Hand-over note, after my visit to a supplier of school electronics clubs.

They want a mouse-shaped robot kit that follows light. Beginners solder it together in an afternoon, set it on the floor and lead it about with a torch. They expect to sell about 5,000 kits a year. It is a cheap product, and every part has to earn its place.

What it must do:
- Steer toward the brighter side by itself, with no programming.
- Run at 1 m/s or more on smooth, dry indoor floors.
- Notice walls and furniture before its nose hits them, and notice a push on its tail. A touch of 0.05 N should be enough. It then backs off for a few seconds.
- Run for two hours on one battery, at about 1.5 W.
- Survive being picked up by the tail, because children will do that.
- Stop at one switch.

What it must fit:
- The battery is the ordinary 9 V alkaline block, 6LR61: 48.5 x 26.5 x 17.5 mm over its snaps, which are 12.7 mm apart. It must change without tools.
- The body stays within 105 mm long, 80 mm wide and 50 mm high.
- Finished robots are kept in tray compartments 130 mm long, 170 mm wide and 125 mm high, with everything that sticks out.
- With its battery it weighs no more than 110 g.

The maker's trade is circuit boards and electronic kits. There is money for no more than two small moulds. The packing room only counts parts into bags, so the buyer does the assembly, with a soldering iron, cutters and pliers.

---

**What the battery leaves me**

The battery weighs 45 g, so 65 g remain for everything else. Two hours at 1.5 W is 3 Wh, or 0.33 Ah at 9 V, and a 9 V alkaline block holds about 0.5 Ah at a light load. Current is scarce, and so is money for parts.

The forces are small. At 95 g the robot weighs 0.93 N. The hardest loads come from hands: pressing the battery onto its snaps, which I take as 40 N, and lifting the robot by its tail.

**Motors that stand on the floor**

I take two 030-frame brushed motors: 4.5 V, 7,900 rpm free, 0.42 mN m rated and 1.4 mN m stalled. Gearing is the obvious way to use them. A 10:1 train with 25 mm wheels runs free at only 1.03 m/s and would miss the speed under load. A 5:1 train would make it, but that puts two gear trains into a cheap kit.

Driving directly from level shafts costs push. The can is 12 mm over its flats, so a 10 mm tyre doesn't reach the floor. A 16 mm tyre would, but the stall push of the pair drops to 2 x 1.4 / 8 = 0.35 N.

So I tilt the shafts to 22 degrees from the vertical and let each 10 mm tyre run on its lower inner edge. The rolling radius is 4.7 mm. Free speed is 7,900 / 60 x 2π x 4.7 = 3.9 m/s. Drag should bring that down to between 1.3 and 2 m/s, an estimate still to be tested. The pair pushes 2 x 0.42 / 4.7 = 0.18 N at rated torque and 0.60 N stalled.

The tyres touch the floor 49 mm apart, and the third support is 73 mm ahead of them. The centre of mass lies about 15 mm ahead of the tyres, so they carry four fifths of the weight, 0.37 N each. Most of that, 0.37 x cos 22° = 0.34 N, runs up the shaft and bears on the motor's plastic cap, whose wear has to be tested. The sintered bushes take the 0.14 N across it.

The third support is a 9 mm nickel-plated brass bead on a 0.9 mm wire. A swivelling castor would need a pivot and more height. The bead skids in turns, but it carries only about 0.2 N.

**A body that is the circuit**

A moulded body would use up the tooling money and still need a circuit board inside. I make the boards the body: a top board, two flanks and a bulkhead for the battery, all 1.6 mm FR4. Their area is about 5,800 mm², so they weigh 5,800 x 1.6 x 0.00185 = 17 g. Etching and routing need no dedicated tool at 5,000 sets a year.

The flanks lean out 30 degrees and each carries a motor on foam tape. Their rear edges are raked 14.5 degrees and the motors lie parallel to them. The robot stands 22 degrees nose down, and with that rake the shafts lean straight outward.

The battery lies flat between the motors. On edge it would add 9 mm to a 41 mm body and use up the 50 mm limit. Its bulkhead is tilted 13 degrees, so the battery passes 1.3 mm under the amplifier. If the bulkhead stood square, with the snaps at the same depth, the battery's upper face would be 1.5 mm under the top board and would run through the chip.

Three tabs locate the bulkhead. They bear on the front walls of their slots, which take the push of the battery. If two side tabs share 40 N, each shears at 20 / (4.6 x 1.6) = 2.7 MPa at its root, where the corner reliefs narrow it. FR4 takes over 100 MPa across its layers. Solder fillets hold the shell: five seams along each flank, four braces and two power seams at the bulkhead.

A strap for the battery would be one more part. Instead, the motors stand 25.7 mm apart and the 26.5 mm battery wedges between them. Each can rocks 2.4 degrees, which presses the top of its 1.5 mm tape in by 0.7 mm. I estimate 10 N a side, still to be tested. At a friction coefficient of 0.3 that holds with 6 N.

**Steering and backing off**

A microcontroller would need two drivers and a program. I put the motors in series across 9 V and let one LM386 amplifier drive their junction. Two BPW34 photodiodes on the flanks feed its inputs. More light on one side slows that side's motor, and the robot turns toward it.

For reverse, a two-pole relay swaps the ends of the motor pair. A contact charges 22 µF, which holds the relay through a transistor. The time constant is 22 µF x (4.7 kΩ + 400 x 125 Ω) = 1.2 s at a gain of 400. The relay should let go after two or three of those, about 3 s.

**Feeling a wall with a twentieth of a newton**

A bumper on lever switches wants several tenths of a newton, which is too much. Each whisker is therefore a contact: one 0.3 mm brass-plated spring wire, folded into two loops, rooted in the top board and passing through a plated 3.3 mm hole in the flank. Bending it brings it to the rim. The front tips lead the bead by 20 mm. I estimate contact after 9 mm and 0.015 N at the tip.

The tail works the same way. It is a close-wound spring 1.8 mm thick inside a wire ring, with a gap of about 3.2 mm all round. Its coils are wound with 1.2 N of initial tension, more than the robot's 0.93 N weight, so a straight pull of that size doesn't open them. A brass sleeve under the board grips it.

**The two moulds**

Hubs in acetal and tyres in natural rubber take the two moulds. Each hub presses on a 1.5 mm shaft and the tyre stretches over it. The tape needs only a steel-rule die. The metal parts made for the kit are turned, coiled or bent.

**Building it**

The top board gets its soldered electronic parts first, then the tail and its ring, then the amplifier in its socket. The photodiodes go on the flanks, and the bead and axle into the right one. The bulkhead comes with its fuse and snaps already on. All four boards go together dry in a cradle with the tabs against their front walls, and only then are the seams soldered, because the tabs set the bulkhead's tilt and line up the flanks. The motors follow. Their four wire leads pass through the flanks and have a 2 mm bow, so the motors can move on their tape. Tracks and seams carry the rest of the current, so there is no cable.

The whiskers come last but one. A slit sleeve with a 0.3 mm wall sets their gap while the root is soldered. The battery slides in from the rear and pulls out the same way.

**Against the note**

The model that follows has none of the changes called for below. All of them hold up its release.

- Steering to light without a program: to be tested.
- 1 m/s: to be tested. The estimate is 1.3 to 2 m/s.
- Noticing obstacles: to be tested for walls. Missed for narrow furniture. Anything less than about 65 mm wide and dead ahead meets the bead before a whisker, and somewhat wider things do so before the whisker has bent to its rim. A third whisker, with its own contact to the timer, must stand ahead of the bead, because a push there has no lever on the other two. Its shape and touch force have to be worked out.
- 0.05 N touch: to be tested. I estimate 0.015 N at a whisker and 0.02 N at the tail. A gap set 0.15 mm too wide raises the whisker's travel from 9 to about 14 mm.
- Backing off for a few seconds: to be tested, since the transistor's gain runs from 250 to 630.
- Two hours at 1.5 W: to be tested on straight runs, missed under constant steering. Running straight takes 0.15 A, so 1.35 W and 0.3 Ah. Constant steering takes about 0.35 A, which is 3.2 W and 0.7 Ah, more than the battery holds. The steering current must be limited so that the battery lasts two hours. Turns will be wider, and whether the robot still follows a torch has to be tested.
- Lifting by the tail: to be tested. The coils stay shut under a straight pull, but the robot hangs nose down and bends the tail at its root.
- One switch: met. It cuts everything. A short would draw several amperes from a fresh battery, so a resettable fuse guards against it. It holds 0.5 A, the switch's rating too, where backing off takes 0.4 A, and trips at 1 A. It sits on the bulkhead beside the plus snap, ahead of the seams that feed the other boards, so that it covers a beginner's solder bridge too. It wouldn't stop a stall, because steering draws nearly as much, so a jammed robot has to be switched off by hand. The heat of a jammed robot has to be measured, as has that of a bridge just under 1 A, which makes up to 9 W, and if either can burn a finger, a thermal cut-out must be added.
- Battery change without tools: met. A battery narrower than 25.7 mm hangs on its snaps alone. Whether they hold it when the robot is lifted or knocked is still to be tested, and if they don't, it needs a strap.
- Body: met, at 91 x 70 x 41 mm without whiskers, tail and ring, against 105 x 80 x 50 mm.
- Tray: met, at 111 x 153 x 112 mm with whiskers and tail, in 130 x 170 x 125 mm.
- 110 g: met, at an estimated 95 g: battery 45, motors 18, boards 17 and the rest 15.
- Two moulds: met.
- The buyer's three tools: met. Riveting the snaps takes a punch, so the bulkhead comes from the board shop with its snaps riveted and its fuse soldered on, which adds to its price but leaves the packing room only bags to fill. The kit includes the cradle, routed from FR4, and the setting sleeve. Both are aids for the assembly, so the model shows neither. The other joints are soldered, crimped with the pliers, or pressed, stuck and snapped together by hand.
- Built in an afternoon: to be tried with beginners, who have 60 joints to solder.
- Cost: not costed. That has to be done for 5,000 kits a year before release.

Two weak spots remain. The wedged battery spreads the flanks all the time, and solder creeps, so that needs a long test. The belly clears the floor by little more than 2 mm, which suits smooth floors only.

design.py (build123d, millimetres) builds the pieces and their assembly, and ends with product, the parts list, where each made piece names the folder of its shop programs. Its other words: bodies: what moves as one, the first standing still; joins: how the copies of a body hold; joints: a tree, each at 0 in the pose drawn; holds_by: the pair that keeps a setting, or hand, or load; flexible: thin and springy; stops: copies that meet at the end of a range; rolls: how it runs on the floor; cables: drawn only; order: each copy with the way it comes from, and how far; show: about six seconds of the product at work; set: formed after fitting; along: threaded on before the wire is fixed; flexes: a piece that bends as the hinge; in_place: wound, tied or threaded where it sits; yearly: how many are made in a year; spec: the ratings, loads, sizes and flows of such a product; drives: what moves each axis. Part 1 of 2:

FILE: design.py
"""Herbie the a light-chasing robot whose shell is four circuit boards, soldered together.

Places are given in the frame of the top board: the origin is the tail's hole on its underside, the nose lies
toward -y and the robot's left toward +x. On a side board they are (along the seam, down from the seam).
"""
import math

from build123d import *


LEFT, RIGHT = 1, -1
HANDS = (LEFT, RIGHT)
BOARD = 1.6
GRID = 2.54
DRILL_POINT = 118

# Top board
REAR_HALF, REAR_Y = 23, -1.5
NOSE_HALF, NOSE_Y = 5.5, -78
NOSE_HORN, NOSE_GAP = 0.7, 8.6  # the nose's corners reach past its edge, on both sides of the bead
RUMP_Y = 4.2
TAIL_HOLE = 2.4
PIN_HOLE = 0.8
VIA_HOLE = 0.5
SPARE_HOLE = 0.9
SPARE_HOLES = [(12.2, -42.7), (10, -52.4)]  # on both sides, left open
SUPPLY_VIA = (11, -36.4)
BATTERY_VIA = (6.3, -43)  # plus on the left, minus on the right

# Side boards
LEAN = 30  # outward from the top board's normal
SEAM_Z = 0.4
EAR_RAKE, EAR_DEPTH, EAR_WIDTH = 14.5, 25.5, 12  # the square corner that carries the motor
NOTCH = (18.1, 20.4)
BELLY = [(30, 22.7), (45, 20.4), (87, 2.6)]
SNOUT_FROM, SNOUT = 78, (86.7, 1.8)
WHISKER_HOLE, WHISKER_HOLE_AT = 3.3, (76.2, 3.5)
AXLE_HOLE, AXLE_AT = 1.1, (84.2, 2.5)
MOTOR_HOLES = {"rear": (4.9, 5.4), "front": (15.6, 4.6)}
MOTOR_HOLE = 1  # wide, so that both leads find their holes before the tape touches
EYE_AT, EYE_SKEW = (65.3, 5.5), 25
# The five solder seams of a side: its via along the seam, that via's distance from the edge, the middle of its pad
SEAMS = {"junction": (4, 1.3, 3.4), "contact": (25.5, 1.5, 25.5), "eye": (35.3, 1.8, 33.6), "motor": (58.5, 1.3, 58.5), "supply": (73.3, 1.3, 72)}
SEAM_LENGTH, SEAM_LEG = 3.6, 2.4

# Battery board: a bulkhead with a tab in each of the other three
BULKHEAD_Y, BULKHEAD_TILT = -45.6, 13  # square to the battery, which passes under the amplifier and between the motors
BULKHEAD_DEPTH = 17.3
TAB_WIDTH, TAB_PLAY, ROUTER = 4.8, 0.1, 1
SIDE_TAB_DOWN = 11.2
TOP_SLOT, SIDE_SLOT = 2.1, 2.3  # wide enough for the slanting tabs, which bear on the slots' front walls
BRACES, BRACE_LENGTH = {"rear": 5.5, "front": 16.4}, 3.2  # a fillet to each side board on each face, above and below the snaps
SNAP_DOWN = 11.1
RIVET_D, RIVET_HOLE = 2, 2.1
FUSE_AT = (13, 11.5)  # on the rear face, beside the crown that takes the battery's plus
FUSE_WIDTH, FUSE_LENGTH, FUSE_HEIGHT, FUSE_LEG = 3.2, 4.5, 0.8, 0.6  # 1812 case, and the solder at its ends

# Battery and snaps, IEC 60086 6LR61
BATTERY_WIDTH, BATTERY_HEIGHT, BATTERY_LENGTH, BATTERY_CORNER = 26.5, 17.5, 45.3, 2.5
BATTERY_RIM, BATTERY_RECESS = 1.7, 0.6
JACKET_SEAM = 0.2
SNAP_PITCH, SNAP_HEIGHT, SNAP_FLOOR, SNAP_WALL = 12.7, 3.2, 0.4, 0.3
STUD_FLANGE, STUD_NECK, STUD_HEAD, STUD_EDGE = 7, 5.2, 5.8, 0.5
STUD_RAMP = (1.4, 2)  # from the neck to the head
CROWN_RIM, CROWN_SLITS, CROWN_GRIP = 8.4, 6, 0.15

# Motor, 030 frame
CAN_D, CAN_FLATS, MOTOR_LENGTH = 15.5, 12, 18.6
CAN_CORNER, CAN_RIM = 2, 0.2
DIMPLE_R, DIMPLE_Z, DIMPLE_DEPTH = 2.5, -1.8, 0.3
CAP_LENGTH, CAP_BOSS, CAP_BOSS_HEIGHT = 2, 5, 0.7
CAP_INSET, CAP_EDGE = 0.4, 1.4
STAKE_ANGLES, STAKE_WIDTH, STAKE_LENGTH = (35, 145, 215, 325), 1.4, 1.2  # the can's four tabs, folded into notches of the cap
BOSS_D, BOSS_HEIGHT = 4.7, 1.5
SHAFT_D, SHAFT_OUT, SHAFT_LENGTH = 1.5, 7, 25.5
FACE_HOLE, FACE_HOLE_PITCH, FACE_HOLE_ANGLE = 2, 10, 30
TAG_PITCH, TAG_ANGLE, TAG_WIDTH, TAG_THICK, TAG_HEIGHT = 8, -23, 1.5, 0.3, 2.15
TAG_EYE_Z = -MOTOR_LENGTH - TAG_HEIGHT + TAG_WIDTH / 2
CAN_WALL, BUSH_D, BUSH_LENGTH = 0.5, 3.7, 1.7
MAGNET_BORE, MAGNET_LENGTH = 10.6, 10
CORE_D, CORE_LENGTH, CORE_Z, POLE_WIDTH, POLES = 10, 7, -7, 1.6, 3
COMMUTATOR_D, COMMUTATOR_LENGTH, COMMUTATOR_Z = 3, 3.6, -14.6

# Motor mount
MOTOR_AHEAD, MOTOR_DROP = 5.5, 27.6  # the can's face, from the rear edge and down along it
TAPE_WIDTH, TAPE_LENGTH, TAPE_THICK, TAPE_CORNER = 12, 17.5, 1.5, 0.5
TAPE_END = 26.8
# The battery is wedged between the cans. They stand 25.7 apart, and its flat flanks rock each one 0.7 into the top of its tape,
# which presses back with about 10 N: friction of 6 N in all, against 0.35 N of the battery's weight there
MOTOR_ROCK = 2.4
MOTOR_LEAD, LEAD_BOW = 0.6, 2  # the bow lets the motor move on its tape

# Wheels
TYRE_D, TYRE_LENGTH, TYRE_EDGE, TYRE_GAP = 10, 6.5, 0.5, 1
TYRE_BORE, TYRE_STRETCH = 5.4, 0.6
HUB_FROM, HUB_CHAMFER = 2.5, 0.3  # from the can's face
HUB_D, HUB_LENGTH = TYRE_BORE + TYRE_STRETCH, TYRE_GAP + TYRE_LENGTH - HUB_FROM
HUB_BORE, HUB_GRIP, HUB_FLATS, HUB_LEAD_IN, HUB_VENT = 1.48, 1.3, 3, 0.6, 0.8  # a light press all round, and flats that bite on the shaft
BARB_Z, BARB_WIDTH, BARB_HEIGHT = 2, 1.2, 0.4  # the ring that keeps the tyre on
BEAD_D = 9
BEAD_BORE, BEAD_MOUTH = 1.1, 1.6
PAPERCLIP = 0.9  # No. 1 clip
AXLE_END, AXLE_BEND = 2.2, 1

# Tail
TAIL_D, TAIL_WIRE, TAIL_HEIGHT = 1.8, 0.3, 78
TAIL_TENSION = 1.2  # N, wound in: the shut coils hold three times what weight and full acceleration ask
SLEEVE_D, SLEEVE_LENGTH, CRIMP_D, CRIMP_LENGTH, SLEEVE_CHAMFER = 3.4, 10, 3, 4.5, 0.2
SLEEVE_BORE = 1.9  # the spring slides in, and the crimp takes up the play
SLEEVE_RELIEF = 5  # as wide as the board's hole, so that the spring starts to bend at the crimp
TAIL_LENGTH = SLEEVE_LENGTH + BOARD + TAIL_HEIGHT
RING_R, RING_HEIGHT, RING_RISE = 4.6, 9, 1.4
RING_LEG_Y, RING_HOLE, RING_BEND = -4.8, 1.1, 1
RING_LEG_BELOW = 6

# Whiskers
WHISKER_WIRE, WHISKER_BEND = 0.3, 1.2
WHISKER_ROOT, ROOT_HOLE = (1.9, -75.9), 1.4
WHISKER_RISE, WHISKER_STEM = 5, 10.5
# The stem is set toward the rear rim, and each loop splays so that its rear strand stands 0.3 from it: the wall of the setting sleeve
WHISKER_SET, LOOP_SPLAY = 0.37, {"rear": 0, "front": 0.3}
STRAND_ASIDE, STRAND_ABOVE = 0.4, 0.2  # each loop has one strand on the rear side of the bundle
LOOPS = {"rear": (64.5, 7, 5.5), "front": (61.5, 29, 10.5)}  # length, sweep toward the nose, rise
LOOP_WIDTH, LOOP_BOW = 2.4, 400
WHISKER_FOLD = math.hypot(STRAND_ASIDE, STRAND_ABOVE)

# Electronic parts
PIN_D, PIN_PROUD = 0.5, 0.8
PIN_TIP = 1.5  # the relay's and the socket's pins stand out of their solder
CHIP_Y, ROWS = -13, 3 * GRID  # DIP-8, JEDEC MS-001
SOCKET_SIZE, SOCKET_HEIGHT, SOCKET_GRIP = 10, 4, 0.04
CHIP_LENGTH, CHIP_WIDTH, CHIP_HEIGHT = 9.4, 6.4, 3.3
RELAY_Y, RELAY_STEPS = -50.7, (0, 3, 5, 7)  # coil, common, break, make on the DIP-16 grid
RELAY_LENGTH, RELAY_WIDTH, RELAY_HEIGHT = 20, 9.9, 9.3
RESISTOR_Y, RESISTOR_D, RESISTOR_LENGTH = -22.7, 1.8, 3.6
TRANSISTOR_AT, TRANSISTOR_D, TRANSISTOR_LENGTH, TRANSISTOR_LEGS = (-15.8, -8.9), 4.8, 4.6, 4.6  # TO-92
CAPACITOR_AT, CAPACITOR_TURN = (17, -8.7), -18
CAPACITOR_D, CAPACITOR_LENGTH, CAPACITOR_PITCH, CAPACITOR_DROP = 5, 11, 2.5, 3.5
SWITCH_AT, SWITCH_TURN = (11, -3.2), -15
SWITCH_LENGTH, SWITCH_DEPTH, SWITCH_HEIGHT, SWITCH_Z, SWITCH_PLAY = 11.5, 5.3, 3.8, 0.5, 0.1
SWITCH_LIP = 0.7  # at each end the case has a lip above and below the board, which takes the thumb's load off the pins
SWITCH_PIN = (0.8, 2.6, 0.3)
KNOB, KNOB_HEIGHT, KNOB_OUT, SWITCH_TRAVEL = 2, 2.8, 1.9, 2.5
SLIDER_LENGTH, SLIDER_DEPTH, SLIDER_HEIGHT, SWITCH_WALL = 6, 2, 2.8, 0.6
EYE_LENGTH, EYE_WIDTH, EYE_HEIGHT, EYE_DIE, EYE_PITCH = 4.5, 4, 1.8, 3, 2 * GRID  # BPW34

# Solder
JOINT_HEIGHT = 1.1
PIN_PAD, LONG_PAD = (3, 1.4), (3.8, 1.3)
LEAD_PAD, RING_PAD, ROOT_PAD, MOTOR_PAD, TAIL_PAD = 1.6, 2, 2.2, 3.2, 6.8
EYE_PAD = (2.8, 1.4)
SNOUT_PAD, SNOUT_PAD_SKEW = (4.2, 4.2, 1), 7  # length, width behind and in front

MOTOR_OHMS = 30  # a running motor as a load: 0.15 A at 4.5 V
COIL_OHMS = 125

X, Y, Z = Vector(1, 0, 0), Vector(0, 1, 0), Vector(0, 0, 1)
ON_FLOOR = (Align.CENTER, Align.CENTER, Align.MIN)
HANGING = (Align.CENTER, Align.CENTER, Align.MAX)
FLIP = Rot(180, 0, 0)


def sin(degrees):
    return math.sin(math.radians(degrees))


def cos(degrees):
    return math.cos(math.radians(degrees))


def tan(degrees):
    return math.tan(math.radians(degrees))


# ---------------------------------------------------------------- places

TAPER = math.degrees(math.atan2(REAR_HALF - NOSE_HALF, REAR_Y - NOSE_Y))


def side_axes(hand):
    """Along the seam to the nose, down the side board, and out of its face."""
    along, across = Vector(-hand * sin(TAPER), -cos(TAPER), 0), Vector(hand * cos(TAPER), -sin(TAPER), 0)
    return along, across * sin(LEAN) - Z * cos(LEAN), across * cos(LEAN) + Z * sin(LEAN)


def on_side(hand, a, b, proud=0):
    """A point of a side board, proud of its inner face."""
    along, down, out = side_axes(hand)
    return Vector(hand * REAR_HALF, REAR_Y, SEAM_Z) + along * a + down * b + out * proud


def side_plane(hand, a=0, b=0, proud=0):
    along, _, out = side_axes(hand)
    return Plane(on_side(hand, a, b, proud), x_dir=along * -hand, z_dir=out)


def side_xy(hand, a, b):
    """The same point in that side board's own sketch."""
    return -hand * a, -b


def by_seam(hand, a, inset):
    """A point of the top board, inset from its edge."""
    edge = on_side(hand, a, 0)
    return edge.X - hand * inset * cos(TAPER), edge.Y + inset * sin(TAPER)


def on_ear(ahead, drop):
    """A side board's point, from the rear edge and down along it."""
    return ahead * cos(EAR_RAKE) + drop * sin(EAR_RAKE), drop * cos(EAR_RAKE) - ahead * sin(EAR_RAKE)


def motor_plane(hand):
    """The can's face: z runs out along the shaft, and the marked end, -x, faces the nose. It rocks about the lower edge of its flat."""
    corner, out = on_side(hand, 0, 0), side_axes(hand)[2]
    ahead, down = on_side(hand, *on_ear(1, 0)) - corner, on_side(hand, *on_ear(0, 1)) - corner
    shaft, flat = down * cos(MOTOR_ROCK) - out * sin(MOTOR_ROCK), out * cos(MOTOR_ROCK) + down * sin(MOTOR_ROCK)
    edge = on_side(hand, *on_ear(MOTOR_AHEAD, MOTOR_DROP), -TAPE_THICK)
    return Plane(edge - flat * (CAN_FLATS / 2), x_dir=-ahead, z_dir=shaft)


def tag_place(end):
    return Rot(0, 0, TAG_ANGLE + (180 if end == "front" else 0))


def eye_pin(sign):
    """The eye's upper (1) or lower (-1) lead on a side board."""
    return EYE_AT[0] + sign * EYE_PITCH / 2 * sin(EYE_SKEW), EYE_AT[1] - sign * EYE_PITCH / 2 * cos(EYE_SKEW)


def snout_turn(hand):
    """Turns +y toward the point of the snout."""
    return hand * (90 - SNOUT_PAD_SKEW)


def eye_place(hand):
    return side_plane(hand, *EYE_AT, BOARD).location * Rot(0, 0, hand * EYE_SKEW)


# The battery board's z points to the rear and its y down; its origin is under the top tab, on the front face.
BULKHEAD_BACK = Y * cos(BULKHEAD_TILT) - Z * sin(BULKHEAD_TILT)
BULKHEAD_UP = Y * sin(BULKHEAD_TILT) + Z * cos(BULKHEAD_TILT)
BULKHEAD_MIDDLE = Vector(0, BULKHEAD_Y - BOARD / 2 * tan(BULKHEAD_TILT), 0)
BULKHEAD = Plane(BULKHEAD_MIDDLE - Y * (BOARD / 2 / cos(BULKHEAD_TILT)), x_dir=X, z_dir=BULKHEAD_BACK)
BULKHEAD_FACES = {"front": 0, "rear": BOARD}


def seam_at_bulkhead(b, behind=0, proud=0):
    """How far along the seam the battery board crosses a side board, behind its front face."""
    return (behind - (on_side(LEFT, 0, b, proud) - BULKHEAD.origin).dot(BULKHEAD_BACK)) / side_axes(LEFT)[0].dot(BULKHEAD_BACK)


def bulkhead_xy(b, behind=0, proud=0):
    """That crossing in the battery board's own sketch."""
    point = BULKHEAD.to_local_coords(on_side(LEFT, seam_at_bulkhead(b, behind, proud), b, proud))
    return point.X, point.Y


def bulkhead_flank():
    """The battery board's left edge: its upper end, the way down it and the way out of it."""
    top = Vector(bulkhead_xy(0))
    down = (Vector(bulkhead_xy(1)) - top).normalized()
    return top, down, Vector(down.Y, -down.X)


def brace_anchor(face):
    """The plated hole that ties a brace's pad to the battery board."""
    top, down, out = bulkhead_flank()
    along = (Vector(bulkhead_xy(BRACES[face], BULKHEAD_FACES[face])) - top).dot(down)
    return top + down * along - out * (SEAM_LEG / 2)


# Each slot's front wall passes through the line where its tab's front face leaves the inner face of that board.
TOP_SLOT_Y = BULKHEAD.origin.Y + TOP_SLOT / 2
SIDE_SLOT_SKEW = math.degrees(math.atan(seam_at_bulkhead(1) - seam_at_bulkhead(0)))
SIDE_SLOT_AT = (seam_at_bulkhead(SIDE_TAB_DOWN) - SIDE_SLOT / 2 / cos(SIDE_SLOT_SKEW), SIDE_TAB_DOWN)
SNAP_Y = SNAP_DOWN - BOARD / 2
SNAP_GAP = SNAP_HEIGHT + SNAP_FLOOR  # each stud's end seats on its crown's floor, and the crown's rim on the stud's flange


def snap_place(hand):
    """The crown on the left takes the battery's plus; the stud on the right takes its minus."""
    return BULKHEAD.location * Pos(hand * SNAP_PITCH / 2, SNAP_Y, BOARD)


BATTERY = BULKHEAD.location * Pos(0, SNAP_Y, BOARD + SNAP_GAP)
FUSE = BULKHEAD.location * Pos(*FUSE_AT, BOARD)
AXLE_CORNER = on_side(LEFT, *AXLE_AT)
BEAD_AT = Vector(0, AXLE_CORNER.Y, AXLE_CORNER.Z)

SWITCH = Pos(*SWITCH_AT) * Rot(0, 0, SWITCH_TURN)
CAPACITOR = Pos(*CAPACITOR_AT) * Rot(0, 0, CAPACITOR_TURN)
CHIP_PINS = [((1.5 - k) * GRID, -ROWS / 2) for k in range(4)] + [((k - 1.5) * GRID, ROWS / 2) for k in range(4)]  # 1 to 8
RELAY_PINS = [(hand * ROWS / 2, -step * GRID) for hand in HANDS for step in RELAY_STEPS]
RESISTOR_PINS = [(hand * ROWS / 2, 0) for hand in HANDS]
TRANSISTOR_PINS = [(0, k * GRID) for k in (1, 0, -1)]  # collector, base, emitter
CAPACITOR_PINS = [(0, k * CAPACITOR_PITCH / 2) for k in (1, -1)]  # plus, minus
SWITCH_PINS = [(k * GRID, -SWITCH_PIN[1] / 2) for k in (-1, 0, 1)]  # on, common, off
PARTS = {
    "chip": (Pos(0, CHIP_Y), CHIP_PINS),
    "relay": (Pos(0, RELAY_Y), RELAY_PINS),
    "resistor": (Pos(0, RESISTOR_Y), RESISTOR_PINS),
    "transistor": (Pos(*TRANSISTOR_AT), TRANSISTOR_PINS),
    "capacitor": (CAPACITOR, CAPACITOR_PINS),
}


def pins_of(part):
    place, pins = PARTS[part]
    return [tuple((place * Pos(*pin)).position)[:2] for pin in pins]


def standing():
    """Pitches the robot until both tyres and the bead touch the floor."""
    motor = motor_plane(LEFT)
    tread = motor.origin + motor.z_dir * (TYRE_GAP + TYRE_LENGTH - TYRE_EDGE)
    pitch = 20
    for _ in range(20):
        up = Y * sin(pitch) + Z * cos(pitch)
        lowest = tread.dot(up) - (TYRE_D / 2 - TYRE_EDGE) * motor.z_dir.cross(up).length - TYRE_EDGE
        floor = BEAD_AT.dot(up) - BEAD_D / 2
        pitch += math.degrees((floor - lowest) / (tread - BEAD_AT).length)
    return Pos(0, 0, -floor) * Rot(pitch, 0, 0)


TOP = standing()


# ---------------------------------------------------------------- bent wire

def moves_through(corners):
    """Start, heading, first bending side and the wire former's moves for a line through (point, bend radius)."""
    points = [Vector(point) for point, _ in corners]
    ways = [(b - a).normalized() for a, b in zip(points, points[1:])]
    moves, used, first, side = [], 0, None, None
    for k in range(1, len(points) - 1):
        before, after, radius = ways[k - 1], ways[k], corners[k][1]
        angle = before.get_angle(after)
        toward = (after - before * after.dot(before)).normalized()
        tangent = radius * tan(angle / 2)
        feed = (points[k] - points[k - 1]).length - used - tangent
        turn = math.degrees(math.atan2(side.cross(toward).dot(before), side.dot(toward))) if first else 0
        if feed < 0.001:
            moves[-1] = ("BEND", moves[-1][1] + angle, radius)
        else:
            moves += [("FEED", feed), *[("TURN", turn)] * (abs(turn) > 0.001), ("BEND", angle, radius)]
        first, side, used = first or toward, toward * cos(angle) - before * sin(angle), tangent
    return points[0], ways[0], first, moves + [("FEED", (points[-1] - points[-2]).length - used)]


def bent_wire(diameter, start, heading, toward, moves):
    with BuildPart() as wire:
        with BuildSketch(Plane(start, z_dir=heading)):
            Circle(diameter / 2)
        with BuildLine():
            at = start
            for word, amount, *radius in moves:
                if word == "FEED":
                    Line(at, at := at + heading * amount)
                elif word == "TURN":
                    toward = toward * cos(amount) + heading.cross(toward) * sin(amount)
                else:
                    arc = [at + (heading * sin(t) + toward * (1 - cos(t))) * radius[0] for t in (0, amount / 2, amount)]
                    ThreePointArc(*arc)
                    at, heading, toward = arc[2], heading * cos(amount) + toward * sin(amount), toward * cos(amount) - heading * sin(amount)
        sweep()
    return wire.part


def ring_wire():
    """A leg, then one turn round the tail that rises to clear its own start."""
    lead_in = math.sqrt(RING_LEG_Y**2 - RING_R**2)
    toward = Vector(-RING_R, lead_in, 0).normalized()
    leg = RING_LEG_BELOW + BOARD + RING_HEIGHT - RING_RISE / 2 - RING_BEND
    lift = math.degrees(math.asin(RING_RISE / (2 * RING_R)))
    moves = [("FEED", leg), ("BEND", 90, RING_BEND), ("FEED", lead_in - RING_BEND), ("TURN", -90), ("BEND", 180, RING_R), ("TURN", -lift), ("BEND", 180, RING_R)]
    return Vector(0, 0, -RING_LEG_BELOW), Z, toward, moves


def axle_wire(both_ends=True):
    """Straight through the bead; the ends stand square to the side boards. The left one is bent once the bead is on."""
    ends = []
    for hand in HANDS:
        corner = X * (hand * AXLE_CORNER.X)
        ends.append([(corner, AXLE_BEND), (corner + side_axes(hand)[2] * AXLE_END, 0)])
    left = ends[0] if both_ends else [(X * (AXLE_CORNER.X + AXLE_END), 0)]
    return moves_through(ends[1][::-1] + left)


def lead_wire(hand, end):
    """From the eye of a motor's tag, in a bow, through the side board, in the motor's frame."""
    motor, tag = motor_plane(hand), tag_place(end)
    eye = [(tag * Pos(TAG_PITCH / 2 + out, 0, TAG_EYE_Z)).position for out in (-0.7, 1.7)]
    hole = [motor.to_local_coords(on_side(hand, *MOTOR_HOLES[end], proud)) for proud in (-1, BOARD + PIN_PROUD)]
    bow = (eye[1] + hole[0]) / 2 - Z * LEAD_BOW
    return moves_through([(point, 1.5 * MOTOR_LEAD) for point in [*eye, bow, *hole]])


def whisker_stem(hand):
    """The knee under the root, from the root's hole, and the way from there through the contact hole."""
    reach = on_side(hand, WHISKER_HOLE_AT[0] - WHISKER_SET, WHISKER_HOLE_AT[1], BOARD / 2) - Vector(hand * WHISKER_ROOT[0], WHISKER_ROOT[1], 0)
    knee = Z * (reach.Z - math.hypot(reach.X, reach.Y) * tan(WHISKER_RISE))
    return knee, (reach - knee).normalized()


def whisker_wire(hand):
    """One wire folded into a W: two loops, whose four strands bend up together into the top board."""
    knee, stem = whisker_stem(hand)
    back = Z.cross(stem).normalized() * hand
    up = stem.cross(back) * hand
    outward = back.cross(Z) * hand
    forks = {name: knee + stem * WHISKER_STEM + back * splay for name, splay in LOOP_SPLAY.items()}
    top = Z * (BOARD + PIN_PROUD - WHISKER_WIRE / 2)

    def strand(fork, aside, above):
        mitre = outward * above + Z * (above * (1 / cos(WHISKER_RISE) + tan(WHISKER_RISE)))
        return [(top + back * aside + outward * above, WHISKER_FOLD), (knee + back * aside + mitre, WHISKER_BEND - above), (fork + back * aside + up * above, 4 * WHISKER_BEND)]

    def loop(fork, name):
        length, sweep_angle, rise = LOOPS[name]
        way = Vector(hand * cos(sweep_angle) * cos(rise), -sin(sweep_angle) * cos(rise), sin(rise))
        wide = back + up
        wide = (wide - way * wide.dot(way)).normalized()
        half = 0.6 * LOOP_WIDTH
        middle, apex = fork + way * (length / 2), fork + way * (length + WHISKER_FOLD * length / 2 / (half - WHISKER_FOLD))
        return [(middle - wide * half, LOOP_BOW), (apex, WHISKER_FOLD), (middle + wide * half, LOOP_BOW)]

    corners = []
    for name, above in (("rear", -STRAND_ABOVE), ("front", STRAND_ABOVE)):
        corners += strand(forks[name], -STRAND_ASIDE, above) + loop(forks[name], name) + strand(forks[name], STRAND_ASIDE, above)[::-1]
    return moves_through(corners)


# ---------------------------------------------------------------- boards

def tab_slot(width):
    """Along x. The router runs out into each corner, so that the tab's square edges fit."""
    length, inset = TAB_WIDTH + 2 * TAB_PLAY, ROUTER / 3
    with BuildSketch() as slot:
        Rectangle(length, width)
        with GridLocations(length - 2 * inset, width - 2 * inset, 2, 2):
            Circle(ROUTER / 2)
    return slot.sketch


def top_outline():
    horn = (NOSE_HALF - NOSE_HORN * tan(TAPER), NOSE_Y - NOSE_HORN)
    slot = tab_slot(TOP_SLOT)
    with BuildSketch() as outline:
        with BuildLine():
            Polyline((REAR_HALF, REAR_Y), horn, (-horn[0], horn[1]), (-REAR_HALF, REAR_Y))
            ThreePointArc((-REAR_HALF, REAR_Y), (0, RUMP_Y), (REAR_HALF, REAR_Y))
        make_face()
        with Locations((0, NOSE_Y)):
            RectangleRounded(NOSE_GAP, 4 * ROUTER, ROUTER, align=(Align.CENTER, Align.MAX), mode=Mode.SUBTRACT)
        with Locations(SWITCH * Pos(0, -SWITCH_PLAY)):
            RectangleRounded(SWITCH_LENGTH - 2 * (SWITCH_LIP - SWITCH_PLAY), 2 * SWITCH_DEPTH, ROUTER / 2, align=(Align.CENTER, Align.MIN), mode=Mode.SUBTRACT)
        with Locations((0, TOP_SLOT_Y)):
            add(slot, mode=Mode.SUBTRACT)
    return outline.sketch


def make_top_board():
    with BuildPart() as board:
        extrude(top_outline(), amount=BOARD)
        Hole(TAIL_HOLE / 2)
        with Locations((0, RING_LEG_Y)):
            Hole(RING_HOLE / 2)
        with Locations(*[pin for part in PARTS for pin in pins_of(part)]):
            Hole(PIN_HOLE / 2)
        with Locations(SUPPLY_VIA):
            Hole(VIA_HOLE / 2)
        for hand in HANDS:
            with Locations((hand * WHISKER_ROOT[0], WHISKER_ROOT[1])):
                Hole(ROOT_HOLE / 2)
            with Locations(*[(hand * x, y) for x, y in SPARE_HOLES]):
                Hole(SPARE_HOLE / 2)
            with Locations((hand * BATTERY_VIA[0], BATTERY_VIA[1]), *[by_seam(hand, a, inset) for a, inset, _ in SEAMS.values()]):
                Hole(VIA_HOLE / 2)
    return board.part


def side_outline(hand):
    def at(point):
        return side_xy(hand, *point)

    slot = tab_slot(SIDE_SLOT)
    with BuildSketch() as outline:
        with BuildLine():
            Polyline(at((SNOUT_FROM, 0)), (0, 0), at(on_ear(0, EAR_DEPTH)), at(on_ear(EAR_WIDTH, EAR_DEPTH)), at(NOTCH))
            TangentArc(at(BELLY[0]), at(NOTCH), tangent=at((-1, 0)))
            belly = TangentArc(at(BELLY[0]), at(BELLY[1]), tangent=at((1, 0)))
            TangentArc(at(BELLY[1]), at(BELLY[2]), tangent=belly % 1)
            Line(at(BELLY[2]), at(SNOUT))
            TangentArc(at((SNOUT_FROM, 0)), at(SNOUT), tangent=at((1, 0)))
        make_face()
        with Locations(at(SIDE_SLOT_AT)):
            add(slot, rotation=90 - hand * SIDE_SLOT_SKEW, mode=Mode.SUBTRACT)
    return outline.sketch


def side_board(hand):
    holes = [
        (WHISKER_HOLE, [WHISKER_HOLE_AT]),
        (AXLE_HOLE, [AXLE_AT]),
        (MOTOR_HOLE, MOTOR_HOLES.values()),
        (PIN_HOLE, [eye_pin(1), eye_pin(-1)]),
        (VIA_HOLE, [(a, inset) for a, inset, _ in SEAMS.values()]),
    ]
    with BuildPart() as board:
        extrude(side_outline(hand), amount=BOARD, dir=Z)
        for diameter, places in holes:
            with Locations(*[side_xy(hand, *place) for place in places]):
                Hole(diameter / 2)
    return board.part


def make_left_board():
    return side_board(LEFT)


def make_right_board():
    return side_board(RIGHT)


def bulkhead_outline():
    """Its flanks lie on the side boards' inner faces; its tabs end at the outer faces."""
    top, down, out = bulkhead_flank()
    tab = Vector(bulkhead_xy(SIDE_TAB_DOWN, BOARD / 2, BOARD / 2))
    root = top + down * (tab - top).dot(down)
    half = [
        (TAB_WIDTH / 2, -BOARD),
        (TAB_WIDTH / 2, 0),
        top - down * (top.Y / down.Y),
        root - down * (TAB_WIDTH / 2),
        root - down * (TAB_WIDTH / 2) + out * BOARD,
        root + down * (TAB_WIDTH / 2) + out * BOARD,
        root + down * (TAB_WIDTH / 2),
        top + down * ((BULKHEAD_DEPTH - top.Y) / down.Y),
    ]
    half = [Vector(point) for point in half]
    relief = TAB_WIDTH / 2 + 0.4 * ROUTER  # the router cuts into each tab's root, so that the shoulder seats
    reliefs = [Vector(relief, 0), root - down * relief, root + down * relief]
    with BuildSketch() as outline:
        Polygon(*half, *[(-p.X, p.Y) for p in half[::-1]], align=None)
        with Locations(*[(hand * p.X, p.Y) for hand in HANDS for p in reliefs]):
            Circle(ROUTER / 2, mode=Mode.SUBTRACT)
    return outline.sketch


def make_battery_board():
    with BuildPart() as board:
        extrude(bulkhead_outline(), amount=BOARD, dir=Z)
        with Locations(*[(hand * SNAP_PITCH / 2, SNAP_Y) for hand in HANDS]):
            Hole(RIVET_HOLE / 2)
        with Locations(*[(hand * anchor.X, anchor.Y) for anchor in map(brace_anchor, BRACES) for hand in HANDS]):
            Hole(VIA_HOLE / 2)
    return board.part


# ---------------------------------------------------------------- wheels, tail and whiskers

def barb(diameter):
    """The section of a ring that stands on that diameter."""
    with BuildSketch(Plane.XZ) as section:
        with BuildLine():
            low, high = (diameter / 2, -BARB_WIDTH / 2), (diameter / 2, BARB_WIDTH / 2)
            ThreePointArc(low, (diameter / 2 + BARB_HEIGHT, 0), high)
            Polyline(high, (diameter / 2 - BARB_HEIGHT, high[1]), (diameter / 2 - BARB_HEIGHT, low[1]), low)
        make_face()
    return section.sketch


def make_hub():
    """The shaft's end bears on the floor of the bore, so that no knock drives the hub against the motor."""
    depth = SHAFT_OUT - HUB_FROM
    with BuildPart() as hub:
        Cylinder(HUB_D / 2, HUB_LENGTH, align=ON_FLOOR)
        chamfer(hub.edges().filter_by(GeomType.CIRCLE), HUB_CHAMFER)
        revolve(Pos(0, 0, BARB_Z) * barb(HUB_D), axis=Axis.Z)
        with BuildSketch():
            Circle(HUB_BORE / 2)
            RegularPolygon(HUB_GRIP / 2, HUB_FLATS, major_radius=False, mode=Mode.INTERSECT)
        extrude(amount=depth, mode=Mode.SUBTRACT)
        Cone(HUB_BORE / 2 + HUB_CHAMFER, HUB_VENT / 2, HUB_LEAD_IN, align=ON_FLOOR, mode=Mode.SUBTRACT)
        Hole(HUB_VENT / 2)
    return hub.part


def make_tyre():
    """Stretched over the hub, whose ring lies in its groove."""
    with BuildPart() as tyre:
        Cylinder(TYRE_D / 2, TYRE_LENGTH, align=ON_FLOOR)
        fillet(tyre.edges().filter_by(GeomType.CIRCLE), TYRE_EDGE)
        Hole(TYRE_BORE / 2)
        chamfer(tyre.edges().group_by(Axis.Z)[0].sort_by(SortBy.RADIUS)[0], TYRE_STRETCH)
        revolve(Pos(0, 0, HUB_FROM - TYRE_GAP + BARB_Z) * barb(TYRE_BORE), axis=Axis.Z, mode=Mode.SUBTRACT)
    return tyre.part


def make_tape():
    with BuildPart() as tape:
        with BuildSketch():
            RectangleRounded(TAPE_WIDTH, TAPE_LENGTH, TAPE_CORNER)
        extrude(amount=TAPE_THICK)
    return tape.part


BEAD_END = math.sqrt(BEAD_D**2 - BEAD_MOUTH**2) / 2


def make_bead():
    sink = BEAD_END - (BEAD_MOUTH - BEAD_BORE) / 2
    with BuildPart() as bead:
        with BuildSketch(Plane.XZ):
            with BuildLine():
                ThreePointArc((BEAD_MOUTH / 2, -BEAD_END), (BEAD_D / 2, 0), (BEAD_MOUTH / 2, BEAD_END))
                Polyline((BEAD_MOUTH / 2, BEAD_END), (BEAD_BORE / 2, sink), (BEAD_BORE / 2, -sink), (BEAD_MOUTH / 2, -BEAD_END))
            make_face()
        revolve(axis=Axis.Z)
    return bead.part


def make_axle():
    return bent_wire(PAPERCLIP, *axle_wire())


def make_tail():
    with BuildPart() as tail:
        Cylinder(TAIL_D / 2, TAIL_LENGTH, align=ON_FLOOR)
        Hole(TAIL_D / 2 - TAIL_WIRE)
    return tail.part


def make_tail_sleeve():
    """The wide end is soldered under the top board; the thin barrel is crimped on the spring."""
    bore, relief, wide, thin, edge = SLEEVE_BORE / 2, TAIL_HOLE / 2, SLEEVE_D / 2, CRIMP_D / 2, SLEEVE_CHAMFER
    step, end = CRIMP_LENGTH - SLEEVE_LENGTH, -SLEEVE_LENGTH
    skin = [(thin - edge, end), (thin, end + edge), (thin, step), (wide, step + wide - thin), (wide, 0)]
    hollow = [(relief + edge, 0), (relief, -edge), (relief, -SLEEVE_RELIEF), (bore, -SLEEVE_RELIEF - (relief - bore) / tan(DRILL_POINT / 2)), (bore, end)]
    with BuildPart() as sleeve:
        with BuildSketch(Plane.XZ):
            Polygon(*skin, *hollow, align=None)
        revolve(axis=Axis.Z)
    return sleeve.part


def make_tail_ring():
    return bent_wire(PAPERCLIP, *ring_wire())


def make_left_whisker():
    return bent_wire(WHISKER_WIRE, *whisker_wire(LEFT))


def make_right_whisker():
    return bent_wire(WHISKER_WIRE, *whisker_wire(RIGHT))


def make_motor_lead(hand, end):
    return bent_wire(MOTOR_LEAD, *lead_wire(hand, end))


# ---------------------------------------------------------------- motor (one bought unit), its inside

CAN_LENGTH = MOTOR_LENGTH - CAP_LENGTH


def can_section(inset=0):
    with BuildSketch() as section:
        Circle(CAN_D / 2 - inset)
        Rectangle(CAN_D, CAN_FLATS - 2 * inset, mode=Mode.INTERSECT)
        fillet(section.vertices().filter_by(lambda corner: abs(corner.Y) > CAN_FLATS / 4), CAN_CORNER - inset)
    return section.sketch


def stake_places():
    return [Rot(0, 0, angle) * Pos(CAN_D / 2 - CAN_RIM, 0, -CAN_LENGTH) for angle in STAKE_ANGLES]


def make_motor_can():
    with BuildPart() as can:
        extrude(can_section(), amount=-CAN_LENGTH)
        fillet(can.edges().group_by(Axis.Z)[-1], CAN_WALL)
        fillet(can.edges().group_by(Axis.Z)[0], CAN_RIM)
        Cylinder(BOSS_D / 2, BOSS_HEIGHT, align=ON_FLOOR)
        extrude(Pos(0, 0, -CAN_WALL) * can_section(CAN_WALL), amount=-CAN_LENGTH, mode=Mode.SUBTRACT)
        with Locations((0, 0, -CAN_WALL)):
            Cylinder(BUSH_D / 2, BUSH_LENGTH, align=ON_FLOOR, mode=Mode.SUBTRACT)
        Hole(BUSH_D / 3)
        with PolarLocations(FACE_HOLE_PITCH / 2, 2, FACE_HOLE_ANGLE):
            Hole(FACE_HOLE / 2, 2 * CAN_WALL)
        with Locations(*stake_places()):
            Box(STAKE_LENGTH, STAKE_WIDTH, CAN_WALL, align=(Align.MAX, Align.CENTER, Align.MAX))
        with Locations((0, 0, DIMPLE_Z)):
            with PolarLocations(CAN_D / 2 + DIMPLE_R - DIMPLE_DEPTH, 2):
                Cylinder(DIMPLE_R, 2 * CAN_WALL, mode=Mode.SUBTRACT)
    return can.part


def make_motor_cap():
    with BuildPart() as cap:
        extrude(Pos(0, 0, -CAN_LENGTH) * can_section(CAP_INSET), amount=-CAP_LENGTH)
        fillet(cap.edges().group_by(Axis.Z)[0], CAP_EDGE)
        with Locations(*stake_places()):
            Box(STAKE_LENGTH, STAKE_WIDTH + CAN_RIM, CAP_LENGTH, align=(Align.MAX, Align.CENTER, Align.MAX), mode=Mode.SUBTRACT)
        extrude(Pos(0, 0, -CAN_LENGTH) * can_section(CAN_WALL), amount=CAP_LENGTH)
        with Locations((0, 0, -CAN_LENGTH)):
            Cylinder(CORE_D / 2, CAP_LENGTH, align=ON_FLOOR, mode=Mode.SUBTRACT)
        with Locations((0, 0, -MOTOR_LENGTH)):
            Cylinder(CAP_BOSS / 2, CAP_BOSS_HEIGHT, align=HANGING)
            Cylinder(BUSH_D / 2, CAP_LENGTH, align=ON_FLOOR, mode=Mode.SUBTRACT)
            with PolarLocations(TAG_PITCH / 2, 2, TAG_ANGLE):
                Box(TAG_THICK, TAG_WIDTH, CAP_LENGTH, align=ON_FLOOR, mode=Mode.SUBTRACT)
    return cap.part


def make_motor_magnet():
    with BuildPart() as magnet:
        with BuildSketch(Plane.XY.offset(CORE_Z)):
            Circle(CAN_D / 2 - CAN_WALL)
            Circle(MAGNET_BORE / 2, mode=Mode.SUBTRACT)
            Rectangle(CAN_D, MAGNET_BORE - 1, align=(Align.MIN, Align.CENTER), mode=Mode.INTERSECT)
        extrude(amount=MAGNET_LENGTH / 2, both=True)
    return magnet.part


def make_motor_bush():
    with BuildPart() as bush:
        Cylinder(BUSH_D / 2, BUSH_LENGTH, align=ON_FLOOR)
        Hole(SHAFT_D / 2 + 0.015)
    return bush.part


def make_motor_brush():
    """A solder tag, and inside the cap the leaf that lies on the commutator."""
    leaf, high = 0.15, 1.4
    with BuildPart() as brush:
        with BuildSketch(Plane.YZ.offset(TAG_PITCH / 2)):
            with Locations((0, TAG_EYE_Z)):
                Circle(TAG_WIDTH / 2)
                Rectangle(TAG_WIDTH, COMMUTATOR_Z - TAG_EYE_Z, align=(Align.CENTER, Align.MIN))
                Circle(PIN_HOLE / 2, mode=Mode.SUBTRACT)
            with Locations((0, COMMUTATOR_Z)):
                Rectangle(COMMUTATOR_D / 2 + leaf, high, align=(Align.MIN, Align.CENTER))
        extrude(amount=TAG_THICK / 2, both=True)
        with Locations((TAG_PITCH / 2, COMMUTATOR_D / 2, COMMUTATOR_Z)):
            Box(TAG_PITCH / 2 + 1, leaf, high, align=(Align.MAX, Align.MIN, Align.CENTER))
    return brush.part


def make_motor_rotor():
    """The shaft with its three-pole stack and a thrust collar behind the front bush."""
    with BuildPart() as rotor:
        with BuildSketch(Plane.XY.offset(CORE_Z)):
            Circle(CORE_D / 2)
            Circle(CORE_D / 2 - POLE_WIDTH / 2, mode=Mode.SUBTRACT)
            with PolarLocations(CORE_D / 2, POLES, 180 / POLES):
                Rectangle(2 * POLE_WIDTH, POLE_WIDTH, mode=Mode.SUBTRACT)
            with PolarLocations(0, POLES):
                Rectangle(CORE_D / 2 - POLE_WIDTH / 4, POLE_WIDTH, align=(Align.MIN, Align.CENTER))
            Circle(POLE_WIDTH)
        extrude(amount=CORE_LENGTH / 2, both=True)
        with Locations((0, 0, SHAFT_OUT)):
            Cylinder(SHAFT_D / 2, SHAFT_LENGTH, align=HANGING)
        chamfer(rotor.edges().group_by(Axis.Z)[-1], 0.2)
        with Locations((0, 0, -CAN_WALL - 0.1)):
            Cylinder(COMMUTATOR_D / 2, 1, align=HANGING)
    return rotor.part


def make_motor_coil():
    build = 0.9
    with BuildPart() as coil:
        with BuildSketch(Plane.YZ.offset(POLE_WIDTH + 0.2)):
            with Locations((0, CORE_Z)):
                RectangleRounded(POLE_WIDTH + 2 * build, CORE_LENGTH + 2 * build, build)
                Rectangle(POLE_WIDTH, CORE_LENGTH, mode=Mode.SUBTRACT)
        extrude(amount=2 * build)
    return coil.part


def make_motor_commutator():
    with BuildPart() as commutator:
        with BuildSketch(Plane.XY.offset(COMMUTATOR_Z)):
            Circle(COMMUTATOR_D / 2)
            Circle(SHAFT_D / 2, mode=Mode.SUBTRACT)
            with PolarLocations(COMMUTATOR_D / 2, POLES):
                Rectangle(0.6, 0.2, mode=Mode.SUBTRACT)
        extrude(amount=COMMUTATOR_LENGTH / 2, both=True)
    return commutator.part


# ---------------------------------------------------------------- battery and snaps (bought)

def make_battery():
    """The terminals stand on z = 0, plus on the left; the jacket closes along its right flank, and its rim is rolled over the base."""
    # Its crown is drawn as the stud spreads it
    terminals = [Pos(SNAP_PITCH / 2, 0) * FLIP * make_snap_stud(), Pos(-SNAP_PITCH / 2, 0) * FLIP * snap_crown(0)]
    base = make_battery_base()
    with BuildPart() as battery:
        with BuildSketch():
            RectangleRounded(BATTERY_WIDTH, BATTERY_HEIGHT, BATTERY_CORNER)
        extrude(amount=BATTERY_LENGTH)
        fillet(battery.edges().filter_by(Plane.XY), BATTERY_RECESS)
        with BuildSketch(Plane.XY.offset(BATTERY_LENGTH)):
            RectangleRounded(BATTERY_WIDTH - 2 * BATTERY_RIM, BATTERY_HEIGHT - 2 * BATTERY_RIM, BATTERY_CORNER - BATTERY_RIM)
        extrude(amount=-BATTERY_RECESS, mode=Mode.SUBTRACT)
        with Locations((-BATTERY_WIDTH / 2, 0)):
            Box(2 * JACKET_SEAM, JACKET_SEAM, BATTERY_LENGTH, align=ON_FLOOR, mode=Mode.SUBTRACT)
        add(base, mode=Mode.SUBTRACT)
        add(terminals)
    return battery.part


def make_battery_base():
    with BuildPart() as base:
        with BuildSketch(Plane.XY.offset(BATTERY_LENGTH - BATTERY_RECESS)):
            RectangleRounded(BATTERY_WIDTH - BATTERY_RIM, BATTERY_HEIGHT - BATTERY_RIM, BATTERY_CORNER - BATTERY_RIM / 2)
        extrude(amount=-BATTERY_RECESS)
    return base.part


def make_snap_stud():
    flange, neck, head = STUD_FLANGE / 2, STUD_NECK / 2, STUD_HEAD / 2
    hollow = neck - SNAP_FLOOR
    skin = [(0, 0), (flange, 0), (flange, SNAP_FLOOR), (neck, SNAP_FLOOR), (neck, STUD_RAMP[0]), (head, STUD_RAMP[1]), (head, SNAP_HEIGHT)]
    with BuildPart() as stud:
        with BuildSketch(Plane.XZ) as section:
            Polygon(*skin, (hollow, SNAP_HEIGHT), (hollow, SNAP_FLOOR), (0, SNAP_FLOOR), align=None)
            fillet(section.vertices().group_by(Axis.Y)[-1].sort_by(Axis.X)[-1], STUD_EDGE)
        revolve(axis=Axis.Z)
        Hole(RIVET_HOLE / 2)
    return stud.part


def snap_crown(grip):
    """Six leaves close on the ramp behind the stud's head, bent further in than they sit by grip, and flare to lead it in."""
    seat, throat, rim = STUD_HEAD / 2, STUD_NECK / 2 - grip, CROWN_RIM / 2
    high, low = (SNAP_GAP - z for z in STUD_RAMP)
    leaf = [(seat, low), (throat, high), (throat, high + SNAP_WALL)]
    outer = [(rim, SNAP_HEIGHT), (rim, SNAP_HEIGHT - SNAP_WALL), (seat + SNAP_WALL, SNAP_HEIGHT - SNAP_WALL), *[(r + SNAP_WALL, z) for r, z in leaf[::-1]]]
    with BuildPart() as crown:
        with BuildSketch(Plane.XZ):
            Polygon((0, SNAP_FLOOR), (seat, SNAP_FLOOR), *leaf, (seat + SNAP_WALL / 2, SNAP_HEIGHT), *outer, (seat + SNAP_WALL, 0), (0, 0), align=None)
        revolve(axis=Axis.Z)
        Hole(RIVET_HOLE / 2)
        with Locations((0, 0, 2 * SNAP_FLOOR)):
            with PolarLocations(seat + 0.5, CROWN_SLITS):
                Box(CROWN_RIM / 3, 0.5, SNAP_HEIGHT, align=ON_FLOOR, mode=Mode.SUBTRACT)
    return crown.part


def make_snap_crown():
    return snap_crown(CROWN_GRIP)


def make_rivet():
    grip, head_d, head_height = BOARD + SNAP_FLOOR, 3.5, 1.2
    with BuildPart() as rivet:
        with BuildSketch(Plane.XZ):
            with BuildLine():
                Polyline((head_d / 2, 0), (RIVET_D / 2, 0), (RIVET_D / 2, -grip), (head_d / 2, -grip))
                TangentArc((0, head_height), (head_d / 2, 0), tangent=(1, 0))
                TangentArc((0, -grip - head_height), (head_d / 2, -grip), tangent=(1, 0))
                Line((0, head_height), (0, -grip - head_height))
            make_face()
        revolve(axis=Axis.Z)
    return rivet.part


# ---------------------------------------------------------------- electronic parts (bought)

PIN_TOP = BOARD + PIN_PROUD


def part_lead(*points):
    return bent_wire(PIN_D, *moves_through([(point, PIN_D) for point in points]))


def make_socket():
    with BuildPart() as socket:
        Box(SOCKET_SIZE, SOCKET_SIZE, SOCKET_HEIGHT, align=HANGING)
        Box(SOCKET_SIZE - 3, 3.5, SOCKET_HEIGHT, align=HANGING, mode=Mode.SUBTRACT)
        with Locations((SOCKET_SIZE / 2, 0)):
            Hole(0.8)
        with Locations(*CHIP_PINS):
            Cylinder(PIN_D / 2, BOARD + PIN_TIP, align=ON_FLOOR)
        with Locations(*[(x, y, -1) for x, y in CHIP_PINS]):
            Box(PIN_D, PIN_D / 2 - SOCKET_GRIP, SOCKET_HEIGHT, align=HANGING, mode=Mode.SUBTRACT)
    return socket.part


def make_amplifier():
    """Its origin is the socket's face."""
    with BuildPart() as chip:
        Box(CHIP_LENGTH, CHIP_WIDTH, CHIP_HEIGHT, align=HANGING)
        chamfer(chip.edges().filter_by(Plane.XY), 0.3)
        with Locations((CHIP_LENGTH / 2, 0, -CHIP_HEIGHT)):
            Hole(0.8, 0.5)
        with Locations(*[(x, 0, -CHIP_HEIGHT / 2) for x, _ in CHIP_PINS[:4]]):
            Box(1.5, ROWS + PIN_D / 2, PIN_D / 2, align=HANGING)
        with Locations(*[(x, y, -CHIP_HEIGHT / 2) for x, y in CHIP_PINS]):
            Box(1.5, PIN_D / 2, CHIP_HEIGHT / 2, align=ON_FLOOR)
        with Locations(*CHIP_PINS):
            Box(PIN_D, PIN_D / 2, SOCKET_HEIGHT - 1.2, align=ON_FLOOR)
    return chip.part


def make_relay():
    with BuildPart() as relay:
        with Locations((0, -RELAY_STEPS[-1] * GRID / 2)):
            Box(RELAY_WIDTH, RELAY_LENGTH, RELAY_HEIGHT, align=HANGING)
        fillet(relay.edges().group_by(Axis.Z)[0] + relay.edges().filter_by(Axis.Z), 0.4)
        with Locations(*RELAY_PINS):
            Cylinder(PIN_D / 2, BOARD + PIN_TIP, align=ON_FLOOR)
    return relay.part


def make_resistor():
    drop = -RESISTOR_D / 2
    (left, _), (right, _) = RESISTOR_PINS
    lead = part_lead((left, 0, PIN_TOP), (left, 0, drop), (right, 0, drop), (right, 0, PIN_TOP))
    with BuildPart() as resistor:
        with Locations((0, 0, drop)):
            Cylinder(RESISTOR_D / 2, RESISTOR_LENGTH, rotation=(0, 90, 0))
        fillet(resistor.edges().filter_by(GeomType.CIRCLE), 0.4)
        add(lead)
    return resistor.part


def make_transistor():
    """It lies with its flat toward the board."""
    flat, drop = 1.3, -2.2
    leads = [part_lead((0, y, PIN_TOP), (0, y, drop), (TRANSISTOR_LEGS - 1.2, y / 2, drop), (TRANSISTOR_LEGS + 1, y / 2, drop)) for _, y in TRANSISTOR_PINS[::2]]
    leads.append(part_lead((0, 0, PIN_TOP), (0, 0, drop), (TRANSISTOR_LEGS + 1, 0, drop)))
    with BuildPart() as transistor:
        with BuildSketch(Plane.YZ.offset(TRANSISTOR_LEGS)):
            with Locations((0, drop)):
                Circle(TRANSISTOR_D / 2)
            with Locations((0, drop + flat)):
                Rectangle(TRANSISTOR_D, TRANSISTOR_D, align=(Align.CENTER, Align.MIN), mode=Mode.SUBTRACT)
        extrude(amount=TRANSISTOR_LENGTH)
        add(leads)
    return transistor.part


def make_capacitor():
    """It lies flat under the switch."""
    legs = 0.9
    leads = [part_lead((0, y, PIN_TOP), (0, y, -CAPACITOR_DROP), (-2 * legs, y, -CAPACITOR_DROP)) for _, y in CAPACITOR_PINS]
    with BuildPart() as capacitor:
        with Locations((-legs - CAPACITOR_LENGTH / 2, 0, -CAPACITOR_DROP)):
            Cylinder(CAPACITOR_D / 2, CAPACITOR_LENGTH, rotation=(0, 90, 0))
        fillet(capacitor.edges().filter_by(GeomType.CIRCLE), 0.4)
        with Locations((-legs - 1.5, 0, -CAPACITOR_DROP)):
            Torus(CAPACITOR_D / 2 + 0.2, 0.5, rotation=(0, 90, 0), mode=Mode.SUBTRACT)
        add(leads)
    return capacitor.part


def make_switch():
    """Its origin is the middle of the notch's floor, on the board's underside."""
    with BuildPart() as switch:
        with Locations((0, 0, SWITCH_Z)):
            Box(SWITCH_LENGTH, SWITCH_DEPTH, SWITCH_HEIGHT, align=(Align.CENTER, Align.MIN, Align.CENTER))
        with Locations(*[(hand * SWITCH_LENGTH / 2, 0, BOARD / 2) for hand in HANDS]):
            Box(2 * SWITCH_LIP, 2 * SWITCH_DEPTH, BOARD + SWITCH_PLAY, mode=Mode.SUBTRACT)
        chamfer(switch.edges().filter_by(Axis.Z).group_by(Axis.Y)[0], 0.3)
        with Locations((0, SWITCH_DEPTH - SWITCH_WALL, SWITCH_Z)):
            Box(SLIDER_LENGTH + SWITCH_TRAVEL + 0.2, SLIDER_DEPTH + 0.1, SLIDER_HEIGHT + 0.1, align=(Align.CENTER, Align.MAX, Align.CENTER), mode=Mode.SUBTRACT)
            Box(KNOB + SWITCH_TRAVEL, SWITCH_WALL, KNOB_HEIGHT + 0.1, align=(Align.CENTER, Align.MIN, Align.CENTER), mode=Mode.SUBTRACT)
        with Locations(*[(hand * (SWITCH_LENGTH / 2 - 1.2), 1.2, SWITCH_Z + SWITCH_HEIGHT / 2) for hand in HANDS]):
            Box(1.2, 0.7, 0.4, align=HANGING, mode=Mode.SUBTRACT)
        with Locations(*SWITCH_PINS):
            Box(*SWITCH_PIN, align=HANGING)
    return switch.part


def make_switch_slider():
    with BuildPart() as slider:
        with Locations((0, SWITCH_DEPTH - SWITCH_WALL - 0.05, SWITCH_Z)):
            Box(SLIDER_LENGTH, SLIDER_DEPTH, SLIDER_HEIGHT, align=(Align.CENTER, Align.MAX, Align.CENTER))
            Box(KNOB, SWITCH_WALL + KNOB_OUT, KNOB_HEIGHT, align=(Align.CENTER, Align.MIN, Align.CENTER))
        chamfer(slider.edges().group_by(Axis.Y)[-1], 0.2)
    return slider.part

def make_eye():
    """The clear case, open over the chip."""
    with BuildPart() as eye:
        with BuildSketch():
            Rectangle(EYE_WIDTH, EYE_LENGTH)
        extrude(amount=EYE_HEIGHT, taper=5)
        with Locations((0, 0, EYE_HEIGHT)):
            Box(EYE_DIE, EYE_DIE, 0.5, align=HANGING, mode=Mode.SUBTRACT)
        with Locations(*[(0, sign * EYE_LENGTH / 2, EYE_HEIGHT / 2) for sign in (1, -1)]):
            Box(PIN_D, 1.5, PIN_D / 2, mode=Mode.SUBTRACT)
    return eye.part


def make_eye_chip():
    with BuildPart() as chip:
        with Locations((0, 0, EYE_HEIGHT - 0.5)):
            Box(EYE_DIE, EYE_DIE, 0.4, align=ON_FLOOR)
    return chip.part


def make_eye_lead():
    with BuildPart() as lead:
        with Locations((0, EYE_PITCH / 2, EYE_HEIGHT / 2)):
            Box(PIN_D, EYE_PITCH / 2 - EYE_LENGTH / 2 + 0.75, PIN_D / 2, align=(Align.CENTER, Align.MAX, Align.CENTER))
        with Locations((0, EYE_PITCH / 2, EYE_HEIGHT / 2 + PIN_D / 4)):
            Box(PIN_D, PIN_D / 2, EYE_HEIGHT / 2 + PIN_TOP, align=HANGING)
    return lead.part


def make_fuse():
    with BuildPart() as fuse:
        Box(FUSE_WIDTH, FUSE_LENGTH, FUSE_HEIGHT, align=ON_FLOOR)
    return fuse.part


# ---------------------------------------------------------------- solder, as it has flowed

def oblong_joint(length, width, depth):
    with BuildPart() as joint:
        with BuildSketch():
            SlotOverall(length, width)
        with BuildSketch(Plane.XY.offset(JOINT_HEIGHT)):
            SlotOverall(1.4 * PIN_D, 1.2 * PIN_D)
        loft()
        Cylinder(PIN_D / 2, depth, align=ON_FLOOR, mode=Mode.SUBTRACT)
    return joint.part


def round_joint(pad, bore, height=JOINT_HEIGHT, depth=PIN_PROUD, bulge=0.25):
    """A dome (bulge > 0) or a hollow fillet (bulge < 0) round a lead that stands depth into it."""
    top = bore / 2 + 0.05 if depth >= height else 0.2
    with BuildPart() as joint:
        with BuildSketch(Plane.XZ):
            with BuildLine():
                Polyline((top, height), (0, height), (0, 0), (pad / 2, 0))
                SagittaArc((top, height), (pad / 2, 0), bulge)
            make_face()
        revolve(axis=Axis.Z)
        Cylinder(bore / 2, depth, align=ON_FLOOR, mode=Mode.SUBTRACT)
    return joint.part


def corner_joint(angle, length, leg=SEAM_LEG):
    """A fillet along z, in the corner between +x and a face turned by angle from it."""
    far = (leg * cos(angle), leg * sin(angle))
    with BuildPart() as joint:
        with BuildSketch():
            with BuildLine():
                Polyline((leg, 0), (0, 0), far)
                SagittaArc((leg, 0), far, 0.15)
            make_face()
        extrude(amount=length / 2, both=True)
    return joint.part


def make_pin_solder():
    return oblong_joint(*PIN_PAD, PIN_TIP)


def make_long_solder():
    return oblong_joint(*LONG_PAD, PIN_PROUD)


def make_lead_solder():
    return round_joint(LEAD_PAD, PIN_D, bulge=0.1)


def make_eye_solder():
    wetted = [make_eye(), make_eye_lead(), make_eye_chip()]
    with BuildPart() as joint:
        with BuildSketch():
            with Locations((0, EYE_PITCH / 2)):
                SlotOverall(*EYE_PAD)
        extrude(amount=JOINT_HEIGHT + 0.2, taper=12)
        add(wetted, mode=Mode.SUBTRACT)
    return joint.part


def make_motor_solder():
    return round_joint(MOTOR_PAD, MOTOR_LEAD)


def make_root_solder():
    return round_joint(ROOT_PAD, ROOT_HOLE - 0.1, height=1.4, bulge=0.3)


def make_ring_solder():
    return round_joint(RING_PAD, PAPERCLIP, depth=JOINT_HEIGHT, bulge=-0.1)


def make_axle_solder():
    """It covers the point of the snout."""
    length, behind, front = SNOUT_PAD
    with BuildPart() as joint:
        with BuildSketch() as base:
            Polygon((-behind / 2, -length / 2), (behind / 2, -length / 2), (front / 2, length / 2), (-front / 2, length / 2), align=None)
            fillet(base.vertices(), 0.3)
        with BuildSketch(Plane.XY.offset(JOINT_HEIGHT - 0.2)) as crest:
            Polygon((-behind / 4, -length / 4), (behind / 4, -length / 4), (front / 3, length / 4), (-front / 3, length / 4), align=None)
            fillet(crest.vertices(), 0.3)
        loft()
        Cylinder(PAPERCLIP / 2, AXLE_END - BOARD, align=ON_FLOOR, mode=Mode.SUBTRACT)
    return joint.part


def make_sleeve_solder():
    return round_joint(TAIL_PAD - 0.6, SLEEVE_D, height=2, depth=2, bulge=-0.25)


def make_tag_solder():
    return round_joint(TAG_WIDTH, MOTOR_LEAD, height=0.5, depth=0.5, bulge=0.05)


def make_switch_solder():
    with BuildPart() as joint:
        with BuildSketch():
            RectangleRounded(PIN_PAD[1], SWITCH_PIN[1] - 0.8, 0.4)
        extrude(amount=-0.6, taper=15)
        Box(*SWITCH_PIN, align=HANGING, mode=Mode.SUBTRACT)
    return joint.part


def make_seam_solder():
    return corner_joint(90 + LEAN, SEAM_LENGTH)


def make_power_solder():
    return corner_joint(90 + BULKHEAD_TILT, SEAM_LENGTH)


BRACE_ANGLE = 180 - side_axes(LEFT)[2].get_angle(-BULKHEAD_BACK)


def make_brace_solder():
    return corner_joint(BRACE_ANGLE, BRACE_LENGTH)


def make_front_brace_solder():
    return corner_joint(180 - BRACE_ANGLE, BRACE_LENGTH)


def make_fuse_solder():
    return corner_joint(90, FUSE_WIDTH, FUSE_LEG)


def corner_place(at, first, second):
    """For a fillet between two faces that leave their corner in these directions."""
    return Plane(at, x_dir=first, z_dir=first.cross(second)).location


def seam_place(hand, a):
    inward = Vector(-hand * cos(TAPER), sin(TAPER), 0)
    return corner_place(on_side(hand, a, SEAM_Z / cos(LEAN)), inward, side_axes(hand)[1])


def power_place(hand):
    return corner_place(BULKHEAD.origin + Vector(hand * BATTERY_VIA[0], BOARD / cos(BULKHEAD_TILT), 0), Y, -BULKHEAD_UP)


def brace_place(hand, face):
    at, lower = (on_side(hand, seam_at_bulkhead(b, BULKHEAD_FACES[face]), b) for b in (BRACES[face], BRACES[face] + 1))
    on_board, on_bulkhead = (lower - at).cross(side_axes(hand)[2]), (lower - at).cross(BULKHEAD_BACK)
    away = 1 if face == "rear" else -1
    return corner_place(at, on_board.normalized() * math.copysign(1, away * on_board.Y), on_bulkhead.normalized() * math.copysign(1, -hand * on_bulkhead.X))


# ---------------------------------------------------------------- assembly

ENDS = ("front", "rear")
MOTORS = [TOP * motor_plane(hand).location for hand in HANDS]
EYES = [TOP * eye_place(hand) for hand in HANDS]
